**Three-jaw pneumatic centring gripper for small round parts**

**Who needs it and why**
- Builders of small robot cells pick up rings, bushes and turned parts, from outside or inside, and need them centred as they are gripped.
- Customers fit their own fingers.

**Performance**
- Three jaws move together, parallel to the mounting face, and open 4 mm on diameter.
- At 5 bar: 25 N per jaw closing and 28 N opening, measured 20 mm above the finger face.
- Payload 0.3 kg by friction, with a safety factor of four.
- 120 cycles a minute.
- Centring repeats within 0.01 mm.

**Size and mass**
- Within a 46 mm circle with the jaws open, and 42 mm from mounting face to finger face, without fittings.
- At most 120 g.

**Must fit**
- Robot side: 29 mm bolt circle, three M3 screws from the jaw side or M4 from the robot side; 21 mm spigot up to 1.3 mm high; 2 mm dowel on the same circle.
- Fingers: 6 mm h9 tongue, 2 mm cross key, two M3 screws 7 mm apart.
- Air: two M5 gasket fittings, from the customer's 5/2 valve.
- Two optional 4 mm round cylinder switches, held within the outline.

**Environment**
- Indoor assembly cells, 5 to 60 °C, no coolant or chips.
- Air at 2 to 7 bar, filtered but not oiled; some condensate.
- The work need not be held if the air fails.
- No greasing by the customer.

**Volume, cost and maker**
- 2,000 a year.
- Factory cost no more than €90.
- The maker is a precision turning and milling shop. Special tooling for the whole product may cost €6,000, and one fitter assembles it with hand tools.

**Design reasoning**

**What the jaws must deliver**

The rated forces act 20 mm above the finger face, so each jaw carries a tilting moment as well as a push. At 7 bar they rise by 7/5, to 35 N closing and 39 N opening. The payload follows from the grip: 0.3 kg weighs 2.9 N, four times that is 11.8 N, and three jaws press with 75 N, so the fingers need a friction coefficient of 0.16.

**Design decisions**

1. **One piston drives all three jaws.** Three radial cylinders of about 12 mm bore would give the force, but nothing would make them move equally, and the gripper would not centre. One central piston with three bell cranks would centre, but it needs at least three pivot pins and their bored holes, and every pin adds play and cost. I use one wedge on the piston rod, with three sloping hooks that push and pull the jaws.

2. **The bore is 20 mm.** The 29 mm bolt circle limits it. A 25 mm bore would leave 14.5 − 1.7 − 12.5 = 0.3 mm beside the M3 clearance holes; 20 mm leaves 2.8 mm. With 15% allowed for seal friction, the pull at 5 bar is 277 mm² × 0.5 × 0.85 = 118 N. A 16 mm bore with the same rod would pull 69 N, or 24 N radially per jaw before guide friction, which is already too little.

3. **The hooks slope at 35° from the axis.**
   - Travel: 3 mm of piston gives 3 × tan 35° − 0.08/cos 35° = 2.0 mm per jaw, after 0.08 mm of hook play.
   - Force: with greased friction of 0.15 (8.5°), each hook gives 118/3 ÷ tan 43.5° = 41 N. Opening, it gives 47 N. After the tilted jaw's friction in its slot, I estimate that about 27 N is left closing and 29 N opening.
   - At 45° the hook would give only 29 N before that loss. At 25° the piston would need 4.5 mm of stroke, which lengthens both the cylinder and the wedge's room.

4. **The hook is a T-rib, not a pin.** A pin in a slot touches along a line. The rib is 5.6 mm wide and bears on two lips over 1.2 mm each. If one jaw takes the whole 194 N pull at 7 bar, the force square to the slope is 194/sin 35° = 338 N. With the jaws open it acts on about 7.6 mm², which gives 44 MPa and suits hardened faces. Jaws and wedge are 16MnCr5, case-hardened and ground where they slide. The jaw's slot is 2.6 mm wide so that a grinding wheel passes.

5. **The jaws run directly in the body.** Rolling guides or hardened inserts would add parts and fits, and the €90 target argues against them. Each foot is 9.7 mm wide and 4.62 mm high in a 10 × 4.7 mm T-slot; a 5.97 mm neck guides it sideways and locates the finger. With the jaws open, about 10 mm of length resists the tilt: 35 N × 28.7 mm ÷ 10 mm = 100 N, or 50 N per lip. The thinnest lip, under the cover recess, is 1.8 mm. Over 4 mm of length and a 1 mm lever this gives 23 MPa, or about 69 MPa if one jaw takes the whole pull, against a yield strength of about 240 MPa. A 0.5 mm relief under the jaw holds grease.

6. **The body is aluminium 6061-T6, and is also the cylinder.** It holds roughly 20 cm³ of metal: 55 g in aluminium, but 160 g in steel, which alone breaks the mass limit. It is 36 mm across, leaving 1.5 mm outside the M4 threads. The two undercut switch grooves are extruded in, which saves milling 4,000 grooves a year for the price of one die. Their 3.7 mm necks hold the 4 mm switches. The screw scallops stop 25.5 mm above the base, so they are milled.

7. **A 5.7 mm wall guides the rod.** The rod-seal gland sits low in the wall. This leaves a 2.4 mm land above it, where side load arrives when one jaw grips first, and 1 mm below. The rod is hard-chromed against condensate.

8. **The strokes end inside the cylinder.** Opening, a TPU bumper meets the wall. At 7 bar it carries 220 N on 71 mm², or 3.1 MPa. If it gives 0.4 mm, the piston's boss meets the wall, while the wedge still has 0.2 mm below the cover. Closing, the piston's foot meets the cap.

9. **Air enters beside one mounting hole.** The M5 ports stand 22° to either side of it, leaving at least 0.9 mm between threads. One 1 mm passage enters just under the wall, and the other enters a 20.6 mm mouth below the piston seal, so the seal never rubs over a port.

10. **The piston comes out from below with hand tools.** A retaining ring holds the cap, and an M3 bolt holds the piston to the rod. A tightening torque of 0.9 N m gives about 0.9/(0.2 × 0.003) = 1,500 N of preload, far above the 194 N pull.

**Making, at 2,000 a year**

- Body: extruded bar, sawn, turned from both ends, milled, drilled, tapped and anodised.
- Jaws: milled from flat bar, case-hardened, ground and phosphated. At 6,000 a year, bar work needs no die or mould.
- Wedge: stem turned, hooks milled, case-hardened and ground on a dividing head, rod chromed.
- Piston and cap: turned aluminium, anodised. The cap's faced thickness sets the stroke.
- Cover: laser-cut from 1.5 mm stainless sheet and countersunk.
- Bumper: injection-moulded TPU. Its mould and the extrusion die are the main special tools.
- Bought: four nitrile O-rings, split ring magnet, DIN 472 retaining ring, M3 × 8 bolt, three M2 × 5 countersunk screws.

There is no internal wiring. Switch leads run down the grooves to the base, and hoses go straight to the side ports.

**Assembly and service**

1. Grease the bore, rod, seals, T-slots and hooks with lithium-soap NLGI 2 grease. Put the rod seal into its gland.
2. Put the wedge in and hold it 6.3 mm above its place.
3. Slide in each jaw until its nose stops on the hook's tip, 3.2 mm out.
4. Press the wedge home. The hooks drop behind the lips and draw the jaws in.
5. Fit seals, magnet and bumper to the piston, push it in from below, and bolt it to the rod with thread locker.
6. Fit the cap with its O-ring, then the retaining ring.
7. Screw on the cover with thread locker. Cycle the gripper and test leakage, stroke, force and centring.

For new piston, cap or stem seals, only the ring, cap, bolt and piston come out. The rod seal also needs the cover, jaws and wedge removed.

**Check against the brief**

| Target | Verdict |
|---|---|
| Opening 4 mm on diameter | Not shown: nominal sizes give just 2 × 2.0 mm; the tolerances must be added up and the cap's thickness set to suit, then each gripper tested |
| 25 N closing, 28 N opening | To be tested: estimates are 27 and 29 N |
| Payload 0.3 kg, factor four | To be tested with the grip; needs finger friction of 0.16 |
| 120 cycles a minute | To be tested |
| Repeats within 0.01 mm | Not shown: the rod's 0.035 mm play alone lets the wedge shift 0.0175 mm either way; work out how it seats under load or tighten the fit, then test |
| 46 mm circle | Met: 41 mm over the feet's corners, jaws open |
| 42 mm height | Met: 38 mm |
| 120 g | Met: about 100 g |
| Robot, finger, air and switch interfaces | Met for fittings with studs up to 4 mm long; a 1.3 mm spigot is guided over only 0.7 mm |
| 5 to 60 °C, 2 to 7 bar, unoiled air with condensate | To be tested, above all starting at 2 bar |
| No greasing by the customer | To be tested for life |
| €90 cost, €6,000 tooling | Not costed: pieces, assembly, die and mould must be priced before release; served by the extruded grooves, slots cut in the body, bought O-rings and bar-cut steel |
| Hand-tool assembly | Met by the sequence above |

**Trade-offs and open points**

- The grip margin is thin and depends on the grease. If the test falls short, the hooks must slope less than 35°, with a longer piston stroke.
- The jaw slots are open. They vent the wedge's room but also admit dirt, so this gripper is for clean cells.
- Closing on nothing, the piston meets the cap metal to metal, when gripping from inside perhaps every cycle. Still open: work out the impact, or give the cap a bumper.
- The rod runs in the aluminium wall without a bush, so repeated one-sided gripping will wear the hole. Before release, this wear must be worked out or a bush added.
- Loss of air releases the work.

design.py (build123d, millimetres) builds the pieces and their assembly, and ends with product, the parts list, where each made piece names the folder of its shop programs. Its other words: bodies: what moves as one, the first standing still; joins: how the copies of a body hold; joints: a tree, each at 0 in the pose drawn; flexible: thin and springy; stops: copies that meet at the end of a range; loops: pins that close a linkage; order: each copy with the way it comes from, and how far; show: about six seconds of the product at work; stands: false if it is held, hung or bolted down; mounted: what a wall, door or bench holds; along: threaded on before the wire is fixed; part_of: the larger machine; yearly: how many are made in a year; spec: the ratings, loads, sizes and flows of such a product; aside: pushed off its place meanwhile; drives: what moves each axis; tools: tool points with their payload.

FILE: design.py
"""Three-jaw pneumatic centring gripper, 20 mm bore: one piston, one wedge, three jaws in T-slots."""

from math import cos, pi, radians, sin, tan

from build123d import *


# Motion. The jaws stand closed, and the piston on the cap.
JAW_ANGLES = (90, 210, 330)
PISTON_STROKE = 3
SLOPE = 35  # of the hooks, from the axis
HOOK_PLAY = 0.08  # square to the slope, between ground faces
JAW_STROKE = round(PISTON_STROKE * tan(radians(SLOPE)) - HOOK_PLAY / cos(radians(SLOPE)), 2)  # 4 on diameter, after the backlash
RUN = 0.06  # play of a round fit, before anodising
ROD_PLAY = 0.08  # before anodising and chrome, which leave 0.035
JAW_PLAY = 0.08  # of a jaw in its slot, before anodising and phosphating
EDGE = 0.2
LEAD_IN = 0.3
SEAL_LEAD = 20  # the angle of every hidden edge that an O-ring is pushed over

# Body, outside
BODY_D = 36
BODY_H = 35
TOP_CHAMFER = 1.5

# Grooves for 4 mm round cylinder switches (C-slot)
GROOVE_ANGLES = (270 - 27, 270 + 27)
GROOVE_R = 15
GROOVE_D = 4.4
GROOVE_NECK = 3.7
GROOVE_MOUTH = 5.4
GROOVE_STEP_R = 17.1
GROOVE_LIP = 0.3

# Mounting face, PCD 29: M3 screws (ISO 4762) from above, or M4 from below
# Every thread's depth is that of the tap's tip; the full thread ends 1.5 pitches short of it
MOUNT_ANGLES = tuple(a - 60 for a in JAW_ANGLES)
MOUNT_R = 14.5
MOUNT_HOLE = 3.4
MOUNT_CHAMFER = 0.4
MOUNT_THREAD, MOUNT_THREAD_DEPTH = 4, 7
SCALLOP_W = 6.5
SCALLOP_Z = 25.5
SCALLOP_FLARE_R = 17.4  # where the flanks turn out at 45 degrees
PIN_D, PIN_DEPTH, PIN_ANGLE = 2, 2, 90  # for a 2 mm dowel (ISO 2338)
PIN_DRILL, PIN_DRILL_DEPTH = 1.8, 2.6

# Jaw slots
SLOT_Z = 27
SLOT_H = 4.7
SLOT_W = 10
NECK_W = 5.97  # 6 h9 locates the finger
NECK_SLOT = NECK_W + JAW_PLAY
RELIEF = 0.5  # under the jaw; it holds grease
SLOT_CHAMFER = 0.4  # clears what the grinding wheel's corner leaves on the jaw's wing
ROOM_D, ROOM_Z, LOBE_R = 11, 25.7, 8.5  # the wedge's room and its three lobes

# Cover
COVER_D = 21
COVER_T = 1.5
COVER_GAP = 0.2
COVER_Z = BODY_H - COVER_T
NOTCH_W, NOTCH_R, NOTCH_CORNER = 6.6, 5.6, 0.3
SCREW_R = 7.5
SCREW_D, SCREW_L = 2, 5  # ISO 7046 M2 x 5
SCREW_HEAD, SCREW_RIM = 3.5, 0.3
SCREW_HOLE, SCREW_SINK = 2.2, 4.2
SCREW_TOP = BODY_H - (SCREW_SINK - SCREW_HEAD) / 2 + SCREW_RIM
SCREW_TURNS = (-25, 20, 50)
SCREW_THREAD_DEPTH, SCREW_DRILL, SCREW_DRILL_DEPTH = 4.4, 1.6, 5.2

# Cylinder, from the mounting face up
BORE = 20
BORE_TOP = 20
RECESS_D, RECESS_DEPTH = 21, 1.5  # 21 H9 centres the gripper, and goes on as the cap's seat
RECESS_MOUTH, RECESS_LEAD = 21.7, 0.6  # wider than the cap's seal, which stands at 21.5
RING_GROOVE_D, RING_GROOVE_W, RING_T = 22, 1.1, 1  # DIN 472, 21 x 1
RAMP_Z = RECESS_DEPTH + RING_GROOVE_W  # the groove's unloaded flank leads the cap's seal into its seat
RAMP_TOP = RAMP_Z + (RECESS_MOUTH - RECESS_D) / 2 / tan(radians(SEAL_LEAD))
CAP_Z = RECESS_DEPTH + RING_T
CAP_H = 3.5
CAP_D = RECESS_D - RUN
STEP_Z = CAP_Z + CAP_H - LEAD_IN + 0.15  # a 45 degree cone stops the cap's chamfer, with room to spring the ring in
MOUTH_D, MOUTH_TOP = 20.6, 7.2  # wider than the piston's seal, which stands at 20.4 and so clears the opening passage
MOUTH_Z = STEP_Z + (RECESS_D - MOUTH_D) / 2
BORE_Z = MOUTH_TOP + (MOUTH_D - BORE) / 2 / tan(radians(SEAL_LEAD))
ROD_HOLE = 7

# O-rings (bore, cord) and their grooves (diameter, width): those that slide are squeezed 11 to 12%, the cap's 21%
CAP_SEAL, CAP_GROOVE = (19, 1.2), (19.1, 1.6)
CAP_SEAL_Z = 2  # above the cap's outer face
PISTON_SEAL, PISTON_GROOVE = (16.5, 1.8), (16.8, 2.4)
ROD_SEAL, GLAND = (7, 1.5), (9.6, 2)  # round the rod, in the body and in the piston alike
GLAND_Z = BORE_TOP + 2  # low in the wall: the long land above it takes the side load when one jaw grips first

# Air ports for M5 x 0.8 gasket fittings with studs to 4 long: angle, height, and height of the passage into the bore
PORTS = {"close": (8, 21, 19.45), "open": (52, 7.5, 6.6)}
PORT_FACE_D, PORT_FACE_R = 8.4, 17.5  # no deeper than the gasket is thick, so that the hexagon clears the rim
PORT_THREAD, PORT_THREAD_DEPTH = 5, 5.2
PORT_DRILL, PORT_DEPTH, PASSAGE_D = 4.2, 6.4, 1

# Jaw: x from the gripper's axis when closed, z from its sole
JAW_IN, JAW_OUT = 6, 18
JAW_H = 11
FOOT_W = 9.7
FOOT_H = SLOT_H - JAW_PLAY
PAD_CHAMFER = 0.4
JAW_CORNER = 0.4
NECK_CORNER = 0.3
UNDERCUT, UNDERCUT_H = 0.2, 0.6  # run-out for the grinding wheel at the neck's sharp root
KEY_X = (JAW_IN + JAW_OUT) / 2
KEY_W, KEY_DEPTH = 2, 2  # 2 H9 cross slot for the finger's key
FINGER_PITCH = 7
FINGER_X = (KEY_X - FINGER_PITCH / 2, KEY_X + FINGER_PITCH / 2)
FINGER_THREAD = 3
FINGER_THREAD_DEPTH, FINGER_DRILL, FINGER_DRILL_DEPTH = 5, 2.5, 6
FOOT_IN = 2.9
NOSE_X, NOSE_H = 5.6, 6.3  # a ledge below the cover, which stops on the hook's tip in assembly

# Hook: a T-rib of the wedge in a sloping T-slot of the jaw; depths square to the slope
HOOK_X = 9.8  # the slot's back, at the jaw's sole
HOOK_T = 2.6  # a grinding wheel passes through the jaw's slot, and through the grooves behind the wedge's rib
LIP_T = 2
HOOK_SLOT_W, LIP_GAP = 6.5, 3.2  # the rib keeps clear of the slot's unground corners
HOOK_W, WEB_W = 5.6, 2.6
HOOK_TIP, HOOK_CORNER = 8.8, 0.5  # cut back, so that its foot drops straight down between the jaw's nose and lips
CORE_DEPTH = 2 * HOOK_T

# Piston: z from its foot
PISTON_Z = CAP_Z + CAP_H
PISTON_D = BORE - 0.1
PISTON_FOOT_D, PISTON_FOOT_H = 10, 1.2
PISTON_LAND = 1.1
PISTON_GROOVE_Z = PISTON_FOOT_H + PISTON_LAND + PISTON_GROOVE[1] / 2
MAGNET_Z = PISTON_FOOT_H + 2 * PISTON_LAND + PISTON_GROOVE[1]
MAGNET_D, MAGNET_BORE, MAGNET_H, MAGNET_SPLIT = 19, 14, 2.5, 0.5
MAGNET_GROOVE_W = MAGNET_H + 0.2
FRONT_Z = MAGNET_Z + MAGNET_GROOVE_W + PISTON_LAND
BOSS_D, BOSS_H, BARB_D, BARB_H = 10, 1, 10.8, 0.4  # the bumper snaps over it
PISTON_H = FRONT_Z + BOSS_H
SOCKET_Z = 5.2  # the rod's end bears here
STEM_SEAL_Z = 7.6
BOLT_D, BOLT_L, BOLT_HEAD, BOLT_HEAD_H = 3, 8, 5.5, 3  # ISO 4762 M3 x 8, 0.9 N m
BOLT_HOLE, BOLT_SINK, BOLT_SINK_DEPTH = 3.4, 6, 3.3

# Bumper
BUMPER_D, BUMPER_T = 15, BORE_TOP - PISTON_STROKE - PISTON_Z - FRONT_Z
BUMPER_BORE, BUMPER_LIP = BOSS_D - 0.2, BOSS_H - BARB_H - 0.1
BUMPER_RECESS = BARB_D + 0.4
VENT_W, VENT_DEPTH = 1.2, 0.4  # let the air under its face when it lies on the wall

# Wedge: z from the underside of its head
WEDGE_Z = ROOM_Z + 0.3
HEADROOM = 0.6  # under the cover, jaws open: however far the bumper gives, the piston's boss meets the wall first
WEDGE_H, WEDGE_FILLET = COVER_Z - HEADROOM - PISTON_STROKE - WEDGE_Z, 4
ROD_D = ROD_HOLE - ROD_PLAY
ROD_END_D = 6.2  # smaller than the bore of a seal that sits in its gland
ROD_LEAD = (ROD_D - ROD_END_D) / 2 / tan(radians(SEAL_LEAD))
ROD_L = WEDGE_Z - PISTON_Z - SOCKET_Z
ROD_RELIEF = (6.6, 0.8)  # run-out for the grinding wheel
STEM_THREAD_DEPTH, STEM_DRILL, STEM_DRILL_DEPTH = 7.5, 2.5, 8.5

DRILL_POINT = 140
ON_FLOOR = (Align.CENTER, Align.CENTER, Align.MIN)
HANGING = (Align.CENTER, Align.CENTER, Align.MAX)
OUTWARD = (Align.MIN, Align.CENTER)
UPWARD = (Align.CENTER, Align.MIN)


def polar(r, angle, z=0):
    return (r * cos(radians(angle)), r * sin(radians(angle)), z)


def point_length(d):
    """Length of a twist drill's point."""
    return d / 2 * cos(radians(DRILL_POINT / 2)) / sin(radians(DRILL_POINT / 2))


def blind_hole(d, depth, drill, drill_depth):
    """A tapped or reamed hole with its chamfer and the drill's point, down from z = 0."""
    with BuildPart(mode=Mode.PRIVATE) as hole:
        with BuildSketch(Plane.XZ):
            Polygon((0, 0), (0, -drill_depth - point_length(drill)), (drill / 2, -drill_depth), (drill / 2, -depth),
                    (d / 2, -depth), (d / 2, -EDGE), (d / 2 + EDGE, 0), align=None)
        revolve(axis=Axis.Z)
    return hole.part


def hook_plane(z, angle=0):
    """The back of a jaw's sloping slot, with the jaw's sole at z: x runs down the slope, z out of the wedge."""
    down = (sin(radians(SLOPE)), 0, -cos(radians(SLOPE)))
    out = (cos(radians(SLOPE)), 0, sin(radians(SLOPE)))
    return Plane(Rot(0, 0, angle) * Plane((HOOK_X, 0, z), x_dir=down, z_dir=out).location)


def port_plane(angle, z):
    """A port's spot face: z points out of the body, x up."""
    return Plane(polar(PORT_FACE_R, angle, z), x_dir=(0, 0, 1), z_dir=polar(1, angle))


def body_section():
    """The extruded profile: a round with two switch grooves."""
    with BuildSketch(mode=Mode.PRIVATE) as section:
        Circle(BODY_D / 2)
        for angle in GROOVE_ANGLES:
            with Locations(Rot(0, 0, angle) * Pos(GROOVE_R, 0)):
                Circle(GROOVE_D / 2, mode=Mode.SUBTRACT)
                Rectangle(GROOVE_D, GROOVE_NECK, align=OUTWARD, mode=Mode.SUBTRACT)
            with Locations(Rot(0, 0, angle) * Pos(GROOVE_STEP_R, 0)):
                Rectangle(GROOVE_D, GROOVE_MOUTH, align=OUTWARD, mode=Mode.SUBTRACT)
        fillet([v for v in section.vertices() if v.Y < -BODY_D / 4], GROOVE_LIP)
    return section.sketch


def make_body():
    r = BODY_D / 2
    with BuildPart() as body:
        extrude(body_section(), amount=BODY_H, dir=(0, 0, 1))

        # Turned from the mounting face: recess, ring groove and its ramp, cap seat, mouth and bore, rod hole and gland
        gland_from, gland_to = GLAND_Z - GLAND[1] / 2, GLAND_Z + GLAND[1] / 2
        with BuildSketch(Plane.XZ):
            Polygon((0, 0), (RECESS_MOUTH / 2, 0), (RECESS_D / 2, RECESS_LEAD), (RECESS_D / 2, RECESS_DEPTH),
                    (RING_GROOVE_D / 2, RECESS_DEPTH), (RING_GROOVE_D / 2, RAMP_Z), (RECESS_MOUTH / 2, RAMP_Z),
                    (RECESS_D / 2, RAMP_TOP), (RECESS_D / 2, STEP_Z), (MOUTH_D / 2, MOUTH_Z), (MOUTH_D / 2, MOUTH_TOP),
                    (BORE / 2, BORE_Z), (BORE / 2, BORE_TOP), (ROD_HOLE / 2, BORE_TOP),
                    (ROD_HOLE / 2, gland_from), (GLAND[0] / 2, gland_from), (GLAND[0] / 2, gland_to),
                    (ROD_HOLE / 2, gland_to), (ROD_HOLE / 2, ROOM_Z), (0, ROOM_Z), align=None)
            Polygon((r - EDGE, 0), (r + 1, 0), (r + 1, EDGE + 1), align=None)
        revolve(axis=Axis.Z, mode=Mode.SUBTRACT)

        # Turned from the jaw face: chamfer, cover recess and wedge room
        with BuildSketch(Plane.XZ):
            Polygon((0, ROOM_Z - LEAD_IN), (ROD_HOLE / 2, ROOM_Z - LEAD_IN), (ROD_HOLE / 2 + LEAD_IN, ROOM_Z),
                    (ROOM_D / 2, ROOM_Z), (ROOM_D / 2, COVER_Z), (COVER_D / 2 + COVER_GAP, COVER_Z),
                    (COVER_D / 2 + COVER_GAP, BODY_H), (0, BODY_H), align=None)
            Polygon((r - TOP_CHAMFER, BODY_H), (r + 1, BODY_H - TOP_CHAMFER - 1), (r + 1, BODY_H), align=None)
        revolve(axis=Axis.Z, mode=Mode.SUBTRACT)

        # Jaw slots: the neck's slot runs on below the T as a relief, and deeper still as a lobe for the wedge
        for angle in JAW_ANGLES:
            with BuildSketch(Plane((0, 0, SLOT_Z), x_dir=polar(1, angle + 90), z_dir=polar(1, angle))) as slot:
                Rectangle(SLOT_W, SLOT_H, align=UPWARD)
                with Locations((0, -RELIEF)):
                    Rectangle(NECK_SLOT, BODY_H - SLOT_Z + 1, align=UPWARD)
                chamfer(slot.vertices().group_by(Axis.Y)[-2].sort_by(Axis.X)[1:3], SLOT_CHAMFER)
            extrude(amount=r + 1, mode=Mode.SUBTRACT)
        with BuildSketch(Plane.XY.offset(ROOM_Z)):
            with PolarLocations(LOBE_R / 2, 3, JAW_ANGLES[0]):
                SlotCenterToCenter(LOBE_R, NECK_SLOT)
        extrude(amount=SLOT_Z - ROOM_Z, mode=Mode.SUBTRACT)

        # Scallops and mounting holes
        flank, flare = SCALLOP_W / 2, SCALLOP_FLARE_R - MOUNT_R
        with BuildSketch(Plane.XY.offset(SCALLOP_Z)):
            with PolarLocations(MOUNT_R, 3, MOUNT_ANGLES[0]):
                Circle(flank)
                Polygon((0, -flank), (flare, -flank), (flare + 1, -flank - 1), (flare + 1, flank + 1), (flare, flank),
                        (0, flank), align=None)
        extrude(amount=BODY_H, mode=Mode.SUBTRACT)
        with Locations(Plane.XY.offset(SCALLOP_Z)), PolarLocations(MOUNT_R, 3, MOUNT_ANGLES[0]):
            CounterSinkHole(MOUNT_HOLE / 2, MOUNT_HOLE / 2 + MOUNT_CHAMFER, SCALLOP_Z, 90)
        with Locations(*[Pos(polar(MOUNT_R, a)) * Rot(180, 0, 0) for a in MOUNT_ANGLES]):
            CounterSinkHole(MOUNT_THREAD / 2, MOUNT_THREAD / 2 + EDGE, MOUNT_THREAD_DEPTH, 90)
        with Locations(Pos(polar(MOUNT_R, PIN_ANGLE)) * Rot(180, 0, 0)):
            add(blind_hole(PIN_D, PIN_DEPTH, PIN_DRILL, PIN_DRILL_DEPTH), mode=Mode.SUBTRACT)

        # Cover screws
        with Locations(Plane.XY.offset(COVER_Z)), PolarLocations(SCREW_R, 3, MOUNT_ANGLES[0]):
            add(blind_hole(SCREW_D, SCREW_THREAD_DEPTH, SCREW_DRILL, SCREW_DRILL_DEPTH), mode=Mode.SUBTRACT)

        # Air ports
        for angle, z, passage_z in PORTS.values():
            with Locations(port_plane(angle, z)):
                Cylinder(PORT_FACE_D / 2, r - PORT_FACE_R + 1, align=ON_FLOOR, mode=Mode.SUBTRACT)
                CounterSinkHole(PORT_THREAD / 2, PORT_THREAD / 2 + EDGE, PORT_THREAD_DEPTH, 90)
                Cylinder(PORT_DRILL / 2, PORT_DEPTH, align=HANGING, mode=Mode.SUBTRACT)
            with Locations(port_plane(angle, passage_z)):
                Cylinder(PASSAGE_D / 2, PORT_FACE_R - BORE / 2 + 1, align=HANGING, mode=Mode.SUBTRACT)
    return body.part


def make_jaw():
    with BuildPart() as jaw:
        # Foot, with its edges broken
        with BuildSketch(), Locations((FOOT_IN, 0)):
            RectangleRounded(JAW_OUT - FOOT_IN, FOOT_W, JAW_CORNER, align=OUTWARD)
        extrude(amount=FOOT_H)
        chamfer(jaw.edges().group_by(Axis.Z)[0], LEAD_IN)
        with BuildSketch(Plane.XZ), Locations((FOOT_IN, FOOT_H)):
            RegularPolygon(LEAD_IN, 4)
        extrude(amount=FOOT_W, both=True, mode=Mode.SUBTRACT)

        # Neck and nose
        for inner, top in ((JAW_IN, JAW_H), (NOSE_X, NOSE_H)):
            with BuildSketch(Plane.XY.offset(FOOT_H)), Locations((inner, 0)):
                RectangleRounded(JAW_OUT - inner, NECK_W, NECK_CORNER, align=OUTWARD)
            extrude(amount=top - FOOT_H)

        # Along both sides: the undercut at the neck's root, and the chamfers of wing and pads
        with BuildSketch(Plane.YZ):
            with Locations((NECK_W / 2, FOOT_H)):
                Rectangle(2 * UNDERCUT, UNDERCUT_H, align=UPWARD)
            with Locations((FOOT_W / 2, FOOT_H)):
                RegularPolygon(LEAD_IN, 4)
            with Locations((NECK_W / 2, JAW_H)):
                RegularPolygon(PAD_CHAMFER, 4)
            mirror(about=Plane.YZ)
        extrude(amount=JAW_OUT, mode=Mode.SUBTRACT)

        # Two pads, the cross slot between them, and the finger's holes
        with Locations((KEY_X, 0, JAW_H)):
            Box(KEY_W, FOOT_W, KEY_DEPTH, align=HANGING, mode=Mode.SUBTRACT)
        with BuildSketch(Plane.XZ):
            with Locations(*[(x, JAW_H) for x in (JAW_IN, KEY_X - KEY_W / 2, KEY_X + KEY_W / 2, JAW_OUT)]):
                RegularPolygon(EDGE, 4)
        extrude(amount=NECK_W, both=True, mode=Mode.SUBTRACT)
        with Locations(*[(x, 0, JAW_H) for x in FINGER_X]):
            add(blind_hole(FINGER_THREAD, FINGER_THREAD_DEPTH, FINGER_DRILL, FINGER_DRILL_DEPTH), mode=Mode.SUBTRACT)

        # Sloping T-slot in the inner end
        back = hook_plane(0)
        for depth, thickness, width in ((0, HOOK_T, HOOK_SLOT_W), (HOOK_T, LIP_T, LIP_GAP), (HOOK_T + LIP_T, JAW_H, BORE)):
            with BuildSketch(back.offset(-depth)):
                Rectangle(2 * JAW_H, width)
            extrude(amount=-thickness, mode=Mode.SUBTRACT)
    return jaw.part


def make_wedge():
    with BuildPart() as wedge:
        # Three arms on a stem; the chamfer under them leads them into the body's slots and the jaws'
        with BuildSketch() as arms:
            with PolarLocations(0, 3):
                Rectangle(HOOK_TIP, HOOK_W, align=OUTWARD)
            fillet(arms.vertices().sort_by_distance((0, 0, 0))[3:], HOOK_CORNER)
            fillet(arms.vertices().sort_by_distance((0, 0, 0))[:3], WEDGE_FILLET)
        extrude(amount=WEDGE_H)
        chamfer(wedge.edges().group_by(Axis.Z)[0], LEAD_IN)

        # Each arm is sloped, and grooved on both sides to a T; with the jaws closed it pulls on their lips
        for angle in JAW_ANGLES:
            back = hook_plane(SLOT_Z - WEDGE_Z, angle - JAW_ANGLES[0])
            with BuildSketch(back.offset(-HOOK_PLAY)):
                Rectangle(BORE, BORE)
            extrude(amount=WEDGE_H, mode=Mode.SUBTRACT)
            with BuildSketch(back.offset(-CORE_DEPTH)):
                Rectangle(BORE, BORE)
                Rectangle(BORE, WEB_W, mode=Mode.SUBTRACT)
            extrude(amount=CORE_DEPTH - HOOK_T, mode=Mode.SUBTRACT)

        # Rod, with a lead-in for its two seals and the piston bolt's thread
        with BuildSketch(Plane.XZ):
            Polygon((0, 0), (0, -ROD_L), (ROD_END_D / 2, -ROD_L), (ROD_D / 2, ROD_LEAD - ROD_L),
                    (ROD_D / 2, -ROD_RELIEF[1]), (ROD_RELIEF[0] / 2, -ROD_RELIEF[1]), (ROD_RELIEF[0] / 2, 0), align=None)
        revolve(axis=Axis.Z)
        with Locations(Pos(0, 0, -ROD_L) * Rot(180, 0, 0)):
            add(blind_hole(BOLT_D, STEM_THREAD_DEPTH, STEM_DRILL, STEM_DRILL_DEPTH), mode=Mode.SUBTRACT)
    return wedge.part


def make_cover():
    with BuildPart() as cover:
        with BuildSketch():
            Circle(COVER_D / 2)
            with PolarLocations(NOTCH_R, 3, JAW_ANGLES[0]):
                RectangleRounded(COVER_D / 2, NOTCH_W, NOTCH_CORNER, align=OUTWARD, mode=Mode.SUBTRACT)
        extrude(amount=COVER_T)
        chamfer(cover.edges().group_by(Axis.Z)[-1].filter_by(GeomType.CIRCLE).group_by(SortBy.RADIUS)[-1], EDGE)
        with Locations(Plane.XY.offset(COVER_T)), PolarLocations(SCREW_R, 3, MOUNT_ANGLES[0]):
            CounterSinkHole(SCREW_HOLE / 2, SCREW_SINK / 2, COVER_T, 90)
    return cover.part


def make_piston():
    with BuildPart() as piston:
        # Foot, lands, the magnet's flange and the bumper's boss
        levels = (0, PISTON_FOOT_H, MAGNET_Z, FRONT_Z, PISTON_H)
        for d, bottom, top in zip((PISTON_FOOT_D, PISTON_D, MAGNET_D, BARB_D), levels, levels[1:]):
            with Locations((0, 0, bottom)):
                Cylinder(d / 2, top - bottom, align=ON_FLOOR)
        rims = piston.edges().filter_by(GeomType.CIRCLE).group_by(Axis.Z)
        chamfer([rims[k].sort_by(SortBy.RADIUS)[-1] for k in range(len(levels))], EDGE)

        # Grooves for the seal, the magnet and the bumper's lip, and the stem seal's gland
        with BuildSketch(Plane.XZ):
            for root, z, width in ((PISTON_GROOVE[0], PISTON_FOOT_H + PISTON_LAND, PISTON_GROOVE[1]),
                                   (MAGNET_BORE, MAGNET_Z, MAGNET_GROOVE_W), (BOSS_D, FRONT_Z, BOSS_H - BARB_H)):
                with Locations((root / 2, z)):
                    Rectangle(BORE, width, align=(Align.MIN, Align.MIN))
            with Locations((0, STEM_SEAL_Z)):
                Rectangle(GLAND[0] / 2, GLAND[1], align=OUTWARD)
        revolve(axis=Axis.Z, mode=Mode.SUBTRACT)

        # Socket for the rod, and the bolt's hole
        with Locations((0, 0, PISTON_H)):
            CounterSinkHole(ROD_HOLE / 2, ROD_HOLE / 2 + LEAD_IN, PISTON_H - SOCKET_Z, 90)
        with Locations(Rot(180, 0, 0)):
            CounterSinkHole(BOLT_SINK / 2, BOLT_SINK / 2 + LEAD_IN, BOLT_SINK_DEPTH, 90)
        Hole(BOLT_HOLE / 2)
    return piston.part


def make_cap():
    with BuildPart() as cap:
        Cylinder(CAP_D / 2, CAP_H, align=ON_FLOOR)
        chamfer(cap.edges().sort_by(Axis.Z)[-1], LEAD_IN)
        chamfer(cap.edges().sort_by(Axis.Z)[0], EDGE / 2)
        with BuildSketch(Plane.XZ):
            with Locations((CAP_GROOVE[0] / 2, CAP_SEAL_Z)):
                Rectangle(BORE, CAP_GROOVE[1], align=OUTWARD)
        revolve(axis=Axis.Z, mode=Mode.SUBTRACT)
    return cap.part


def make_bumper():
    with BuildPart() as bumper:
        Cylinder(BUMPER_D / 2, BUMPER_T, align=ON_FLOOR)
        with Locations((0, 0, BUMPER_T)):
            CounterBoreHole(BUMPER_BORE / 2, BUMPER_RECESS / 2, BUMPER_T - BUMPER_LIP, BUMPER_T)
        with BuildSketch(Plane.XY.offset(BUMPER_T)):
            with PolarLocations(0, 3, JAW_ANGLES[0]):
                Rectangle(BUMPER_D, VENT_W, align=OUTWARD)
        extrude(amount=-VENT_DEPTH, mode=Mode.SUBTRACT)
    return bumper.part


def make_magnet():  # a split ring that is opened over the piston's flange
    with BuildPart() as magnet:
        with BuildSketch():
            Circle(MAGNET_D / 2)
            Circle(MAGNET_BORE / 2, mode=Mode.SUBTRACT)
            Rectangle(MAGNET_D, MAGNET_SPLIT, align=OUTWARD, mode=Mode.SUBTRACT)
        extrude(amount=MAGNET_H)
    return magnet.part


def make_o_ring(bore, cord):
    with BuildPart() as ring:
        Torus((bore + cord) / 2, cord / 2)
    return ring.part


def make_retaining_ring():  # DIN 472, as it sits in its groove
    back, taper, gap, lug, eye = 2.4, 0.5, 4, 4, 2
    r = RING_GROOVE_D / 2
    with BuildPart() as ring:
        with BuildSketch():
            Circle(r)
            with Locations((taper, 0)):
                Circle(r - back + taper, mode=Mode.SUBTRACT)
            eyes = [polar(r - lug / 2 - EDGE, side * 27) for side in (1, -1)]
            with Locations(*eyes):
                Circle(lug / 2)
            Rectangle(r, gap, align=OUTWARD, mode=Mode.SUBTRACT)
            with Locations(*eyes):
                Circle(eye / 2, mode=Mode.SUBTRACT)
        extrude(amount=RING_T)
    return ring.part


def make_piston_bolt():
    key, key_depth = 2.5, 1.65
    with BuildPart() as bolt:
        Cylinder(BOLT_HEAD / 2, BOLT_HEAD_H, align=ON_FLOOR)
        Cylinder(BOLT_D / 2, BOLT_L, align=HANGING)
        rims = bolt.edges().filter_by(GeomType.CIRCLE).sort_by(Axis.Z)
        chamfer([rims[0], rims[-1]], LEAD_IN)
        with BuildSketch(Plane.XY.offset(BOLT_HEAD_H)):
            RegularPolygon(key / 2, 6, major_radius=False)
        extrude(amount=-key_depth, mode=Mode.SUBTRACT)
    return bolt.part


def make_cover_screw():
    """Countersunk M2 screw with a cross recess; z = 0 is the top of its head."""
    cross, wing, core, recess_depth = 2.2, 0.5, 1.4, 1.1
    with BuildPart() as screw:
        with BuildSketch(Plane.XZ):
            Polygon((0, 0), (0, -SCREW_L), (SCREW_D / 2 - EDGE, -SCREW_L), (SCREW_D / 2, EDGE - SCREW_L),
                    (SCREW_D / 2, -SCREW_RIM - (SCREW_HEAD - SCREW_D) / 2), (SCREW_HEAD / 2, -SCREW_RIM),
                    (SCREW_HEAD / 2, 0), align=None)
        revolve(axis=Axis.Z)
        for plane in (Plane.XZ, Plane.YZ):
            with BuildSketch(plane):
                Polygon((-cross / 2, 0), (-wing, -recess_depth), (wing, -recess_depth), (cross / 2, 0), align=None)
            extrude(amount=wing / 2, both=True, mode=Mode.SUBTRACT)
        Cone(wing / 2, core / 2, recess_depth, align=HANGING, mode=Mode.SUBTRACT)
    return screw.part


if __name__ == "__main__":
    jaw, screw = make_jaw(), make_cover_screw()
    assembly = Compound(children=[
        Location() * make_body(),  # Body-1
        *[Location((0, 0, SLOT_Z), (0, 0, a)) * jaw for a in JAW_ANGLES],  # Jaw
        Location((0, 0, WEDGE_Z), (0, 0, JAW_ANGLES[0])) * make_wedge(),  # Wedge-1
        Location((0, 0, COVER_Z)) * make_cover(),  # Cover-1
        *[Location(polar(SCREW_R, a, SCREW_TOP), (0, 0, turn)) * screw for a, turn in zip(MOUNT_ANGLES, SCREW_TURNS)],  # Cover screw
        Location((0, 0, GLAND_Z)) * make_o_ring(*ROD_SEAL),  # Rod seal-1
        Location((0, 0, PISTON_Z)) * make_piston(),  # Piston-1
        Location((0, 0, PISTON_Z + PISTON_GROOVE_Z)) * make_o_ring(*PISTON_SEAL),  # Piston seal-1
        Location((0, 0, PISTON_Z + MAGNET_Z)) * make_magnet(),  # Magnet-1
        Location((0, 0, PISTON_Z + STEM_SEAL_Z)) * make_o_ring(*ROD_SEAL),  # Stem seal-1
        Location((0, 0, PISTON_Z + FRONT_Z)) * make_bumper(),  # Bumper-1
        Location((0, 0, PISTON_Z + BOLT_SINK_DEPTH), (180, 0, 0)) * make_piston_bolt(),  # Piston bolt-1
        Location((0, 0, CAP_Z)) * make_cap(),  # Cap-1
        Location((0, 0, CAP_Z + CAP_SEAL_Z)) * make_o_ring(*CAP_SEAL),  # Cap seal-1
        Location((0, 0, RECESS_DEPTH), (0, 0, JAW_ANGLES[0])) * make_retaining_ring(),  # Retaining ring-1
    ])

UP, DOWN = [0, 0, 1], [0, 0, -1]
JAWS = list(enumerate(JAW_ANGLES, 1))
RATED_BAR, MOST_BAR = 5, 7
OPEN_NEWTONS, CLOSE_NEWTONS = 28, 25  # a jaw, at the rated pressure
GRIP_POINT = 20  # above the pads, on the user's fingers
SEAL_LOSS = 0.15
HOOKING_LIFT = round(SLOT_Z + (FOOT_H + NOSE_H - LEAD_IN) / 2 - WEDGE_Z, 1)  # the hooks stand between a jaw's lips and the top of its nose
HOOKING_OUT = round(HOOK_TIP - NOSE_X, 1)  # a jaw's nose has stopped on its hook's tip
PULL = round(pi * (BORE ** 2 - ROD_D ** 2) / 4 * RATED_BAR / 10 * (1 - SEAL_LOSS))  # closing, the weaker way


def o_ring(size):
    return {"bought": "ORING {}x{}".format(*size), "material": "rubber NBR", "finish": "black rubber"}


product = {
    "name": "Three-jaw pneumatic parallel gripper, 20 mm bore",
    "yearly": 2000,
    "pieces": {
        "Body": {"folder": "body", "material": "aluminium 6061-T6", "finish": "#d2d4d3 anodised aluminium"},
        "Jaw": {"folder": "jaw", "material": "case-hardening steel 16MnCr5", "finish": "#45423d phosphated steel"},
        "Wedge": {"folder": "wedge", "material": "case-hardening steel 16MnCr5", "finish": "steel"},
        "Cover": {"folder": "cover", "material": "stainless steel 304", "finish": "stainless steel"},
        "Piston": {"folder": "piston", "material": "aluminium 6061-T6", "finish": "aluminium"},
        "Cap": {"folder": "cap", "material": "aluminium 6061-T6", "finish": "aluminium"},
        "Bumper": {"folder": "bumper", "material": "TPU", "finish": "#d9c27a plastic"},
        "Cover screw": {"bought": "countersunk cross-recess screw ISO 7046 M2x5", "material": "stainless steel 304",
                        "finish": "stainless steel", "grams": 0.15,
                        "threads": [{"male": True, "d": SCREW_D, "pitch": 0.4, "from": [0, 0, -1.1], "to": [0, 0, -SCREW_L]}]},
        "Piston bolt": {"bought": "ISO4762 M3x8", "finish": "stainless steel"},
        "Magnet": {"bought": "rubber-bonded piston magnet, split ring 19 x 14 x 2.5, magnetised axially", "material": "rubber NBR",
                   "finish": "black rubber", "grams": 1.2},
        "Retaining ring": {"bought": "internal retaining ring (circlip) DIN 472 21x1", "material": "spring steel", "finish": "blackened steel",
                           "grams": 1, "flexible": True},
        "Piston seal": o_ring(PISTON_SEAL),
        "Rod seal": o_ring(ROD_SEAL),
        "Stem seal": o_ring(ROD_SEAL),
        "Cap seal": o_ring(CAP_SEAL),
    },
    "bodies": {
        "body": ["Body-1"],
        "piston": ["Piston-1", "Wedge-1", "Piston bolt-1", "Piston seal-1", "Stem seal-1", "Magnet-1", "Bumper-1"],
        **{f"jaw {n}": [f"Jaw-{n}"] for n, _ in JAWS},
    },
    "joins": [
        ["Bumper-1", "Piston-1", "snap"],
        ["Retaining ring-1", "Body-1", "snap"],
        ["Piston bolt-1", "Wedge-1", "glue"],
        *[[f"Cover screw-{n}", "Body-1", "glue"] for n, _ in JAWS],
    ],
    "joints": [
        {"name": "piston", "type": "slide", "on": "body", "moves": "piston", "at": [0, 0, GLAND_Z], "axis": UP, "range": [0, PISTON_STROKE]},
        *[{"name": f"jaw {n}", "type": "slide", "on": "body", "moves": f"jaw {n}", "at": polar(KEY_X, a, SLOT_Z + FOOT_H / 2),
           "axis": polar(1, a), "range": [0, JAW_STROKE]} for n, a in JAWS],
    ],
    "stops": [
        {"joint": "piston", "at": 0, "between": ["Piston-1", "Cap-1"]},
        {"joint": "piston", "at": PISTON_STROKE, "between": ["Bumper-1", "Body-1"]},
    ],
    "loops": [{"between": [f"jaw {n}", "piston"], "type": "slot", "at": tuple(hook_plane(SLOT_Z, a).from_local_coords((-HOOK_T, 0, -HOOK_T / 2))),
               "axis": polar(1, a + 90), "along": polar(JAW_STROKE, a, -PISTON_STROKE)} for n, a in JAWS],
    # The only supply is air, 2 to 7 bar, from the user's 5/2 valve: the lower port opens, the upper one closes
    # Body and piston are the cylinder; it is rated by its pull less the seals' friction, and pushes a seventh more
    "drives": [{"joint": "piston", "by": ["Body-1", "Piston-1"], "rated": PULL, "peak": round(PULL * MOST_BAR / RATED_BAR), "speed": 60}],
    "tools": [{"on": "Jaw-1", "at": polar(JAW_OUT, JAW_ANGLES[0], SLOT_Z + JAW_H), "payload_kg": 0.3}],
    # Greased for life with a lithium-soap grease, NLGI 2, that suits NBR: bore, rod, all four seals, T-slots and their reliefs, hooks and lips
    # The rated grip needs it (friction 0.15 or less); the air needs no oil
    "order": [
        {"put": ["Body-1"]},
        {"put": ["Rod seal-1"], "from": UP, "travel": 20},
        # The wedge goes in first, clocked by the neck slots, and is held lifted; 0.6 more or less will do
        {"put": ["Wedge-1"], "from": UP, "travel": 30},
        # One jaw after the other slides in under it until its nose stops on the hook's tip
        # The wedge is then pressed home: its hooks drop behind the lips, 0.7 clear of them, and draw all three jaws in
        *[{"put": [f"Jaw-{n}"], "from": polar(1, a), "travel": 20,
           "aside": {"Wedge-1": [0, 0, HOOKING_LIFT], **{f"Jaw-{k}": polar(HOOKING_OUT, b) for k, b in JAWS[:n]}}} for n, a in JAWS],
        {"group": "piston", "steps": [
            {"put": ["Piston-1"]},
            {"put": ["Piston seal-1"], "from": DOWN, "travel": 10},
            {"put": ["Magnet-1"], "from": UP, "travel": 10},
            {"put": ["Stem seal-1"], "from": UP, "travel": 10},
            {"put": ["Bumper-1"], "from": UP, "travel": 10}]},
        {"put": ["@piston"], "from": DOWN, "travel": 25},
        {"put": ["Piston bolt-1"], "from": DOWN, "travel": 25},
        {"group": "cap", "steps": [{"put": ["Cap-1"]}, {"put": ["Cap seal-1"], "from": UP, "travel": 10}]},
        {"put": ["@cap"], "from": DOWN, "travel": 15},
        {"put": ["Retaining ring-1"], "from": DOWN, "travel": 10},
        {"put": ["Cover-1"], "from": UP, "travel": 10},
        {"put": [f"Cover screw-{n}" for n, _ in JAWS], "from": UP, "travel": 12},
    ],
    "show": [
        {"move": {"piston": PISTON_STROKE}, "seconds": 1.5},
        {"move": {"piston": 1}, "seconds": 1},
        {"move": {"piston": PISTON_STROKE}, "seconds": 1},
        {"move": {"piston": 0}, "seconds": 1.5},
        {"move": {"piston": PISTON_STROKE}, "seconds": 0.5},
        {"move": {"piston": 0}, "seconds": 0.5},
    ],
    "stands": False,
    "mounted": ["Body-1"],
    "part_of": "robot arm",
    "spec": {
        "size": [BODY_D, BODY_D, SLOT_Z + JAW_H],
        "grams": 100,
        "mates": [["Body-1", "M5"], ["Body-1", "PCD 29"], ["Jaw-1", "M3"]],
        "work": [{"drive": "piston", "by": "fluid", "out": "jaw 1", "travel": JAW_STROKE, "newtons": len(JAWS) * CLOSE_NEWTONS, "rated": PULL}],
        "loads": [{"in": "Body-1", "bar": MOST_BAR},
                  *[{"on": f"Jaw-{n}", "newtons": OPEN_NEWTONS * MOST_BAR / RATED_BAR, "way": polar(-1, a),
                     "at": polar(KEY_X, a, SLOT_Z + JAW_H + GRIP_POINT)} for n, a in JAWS]],
        "flows": [{"of": "air", "bar": MOST_BAR, "in": polar(PORT_FACE_R - 1, angle, z), "out": polar(BORE / 2 - 2, angle, passage_z),
                   "bore": PASSAGE_D} for angle, z, passage_z in PORTS.values()],
    },
}
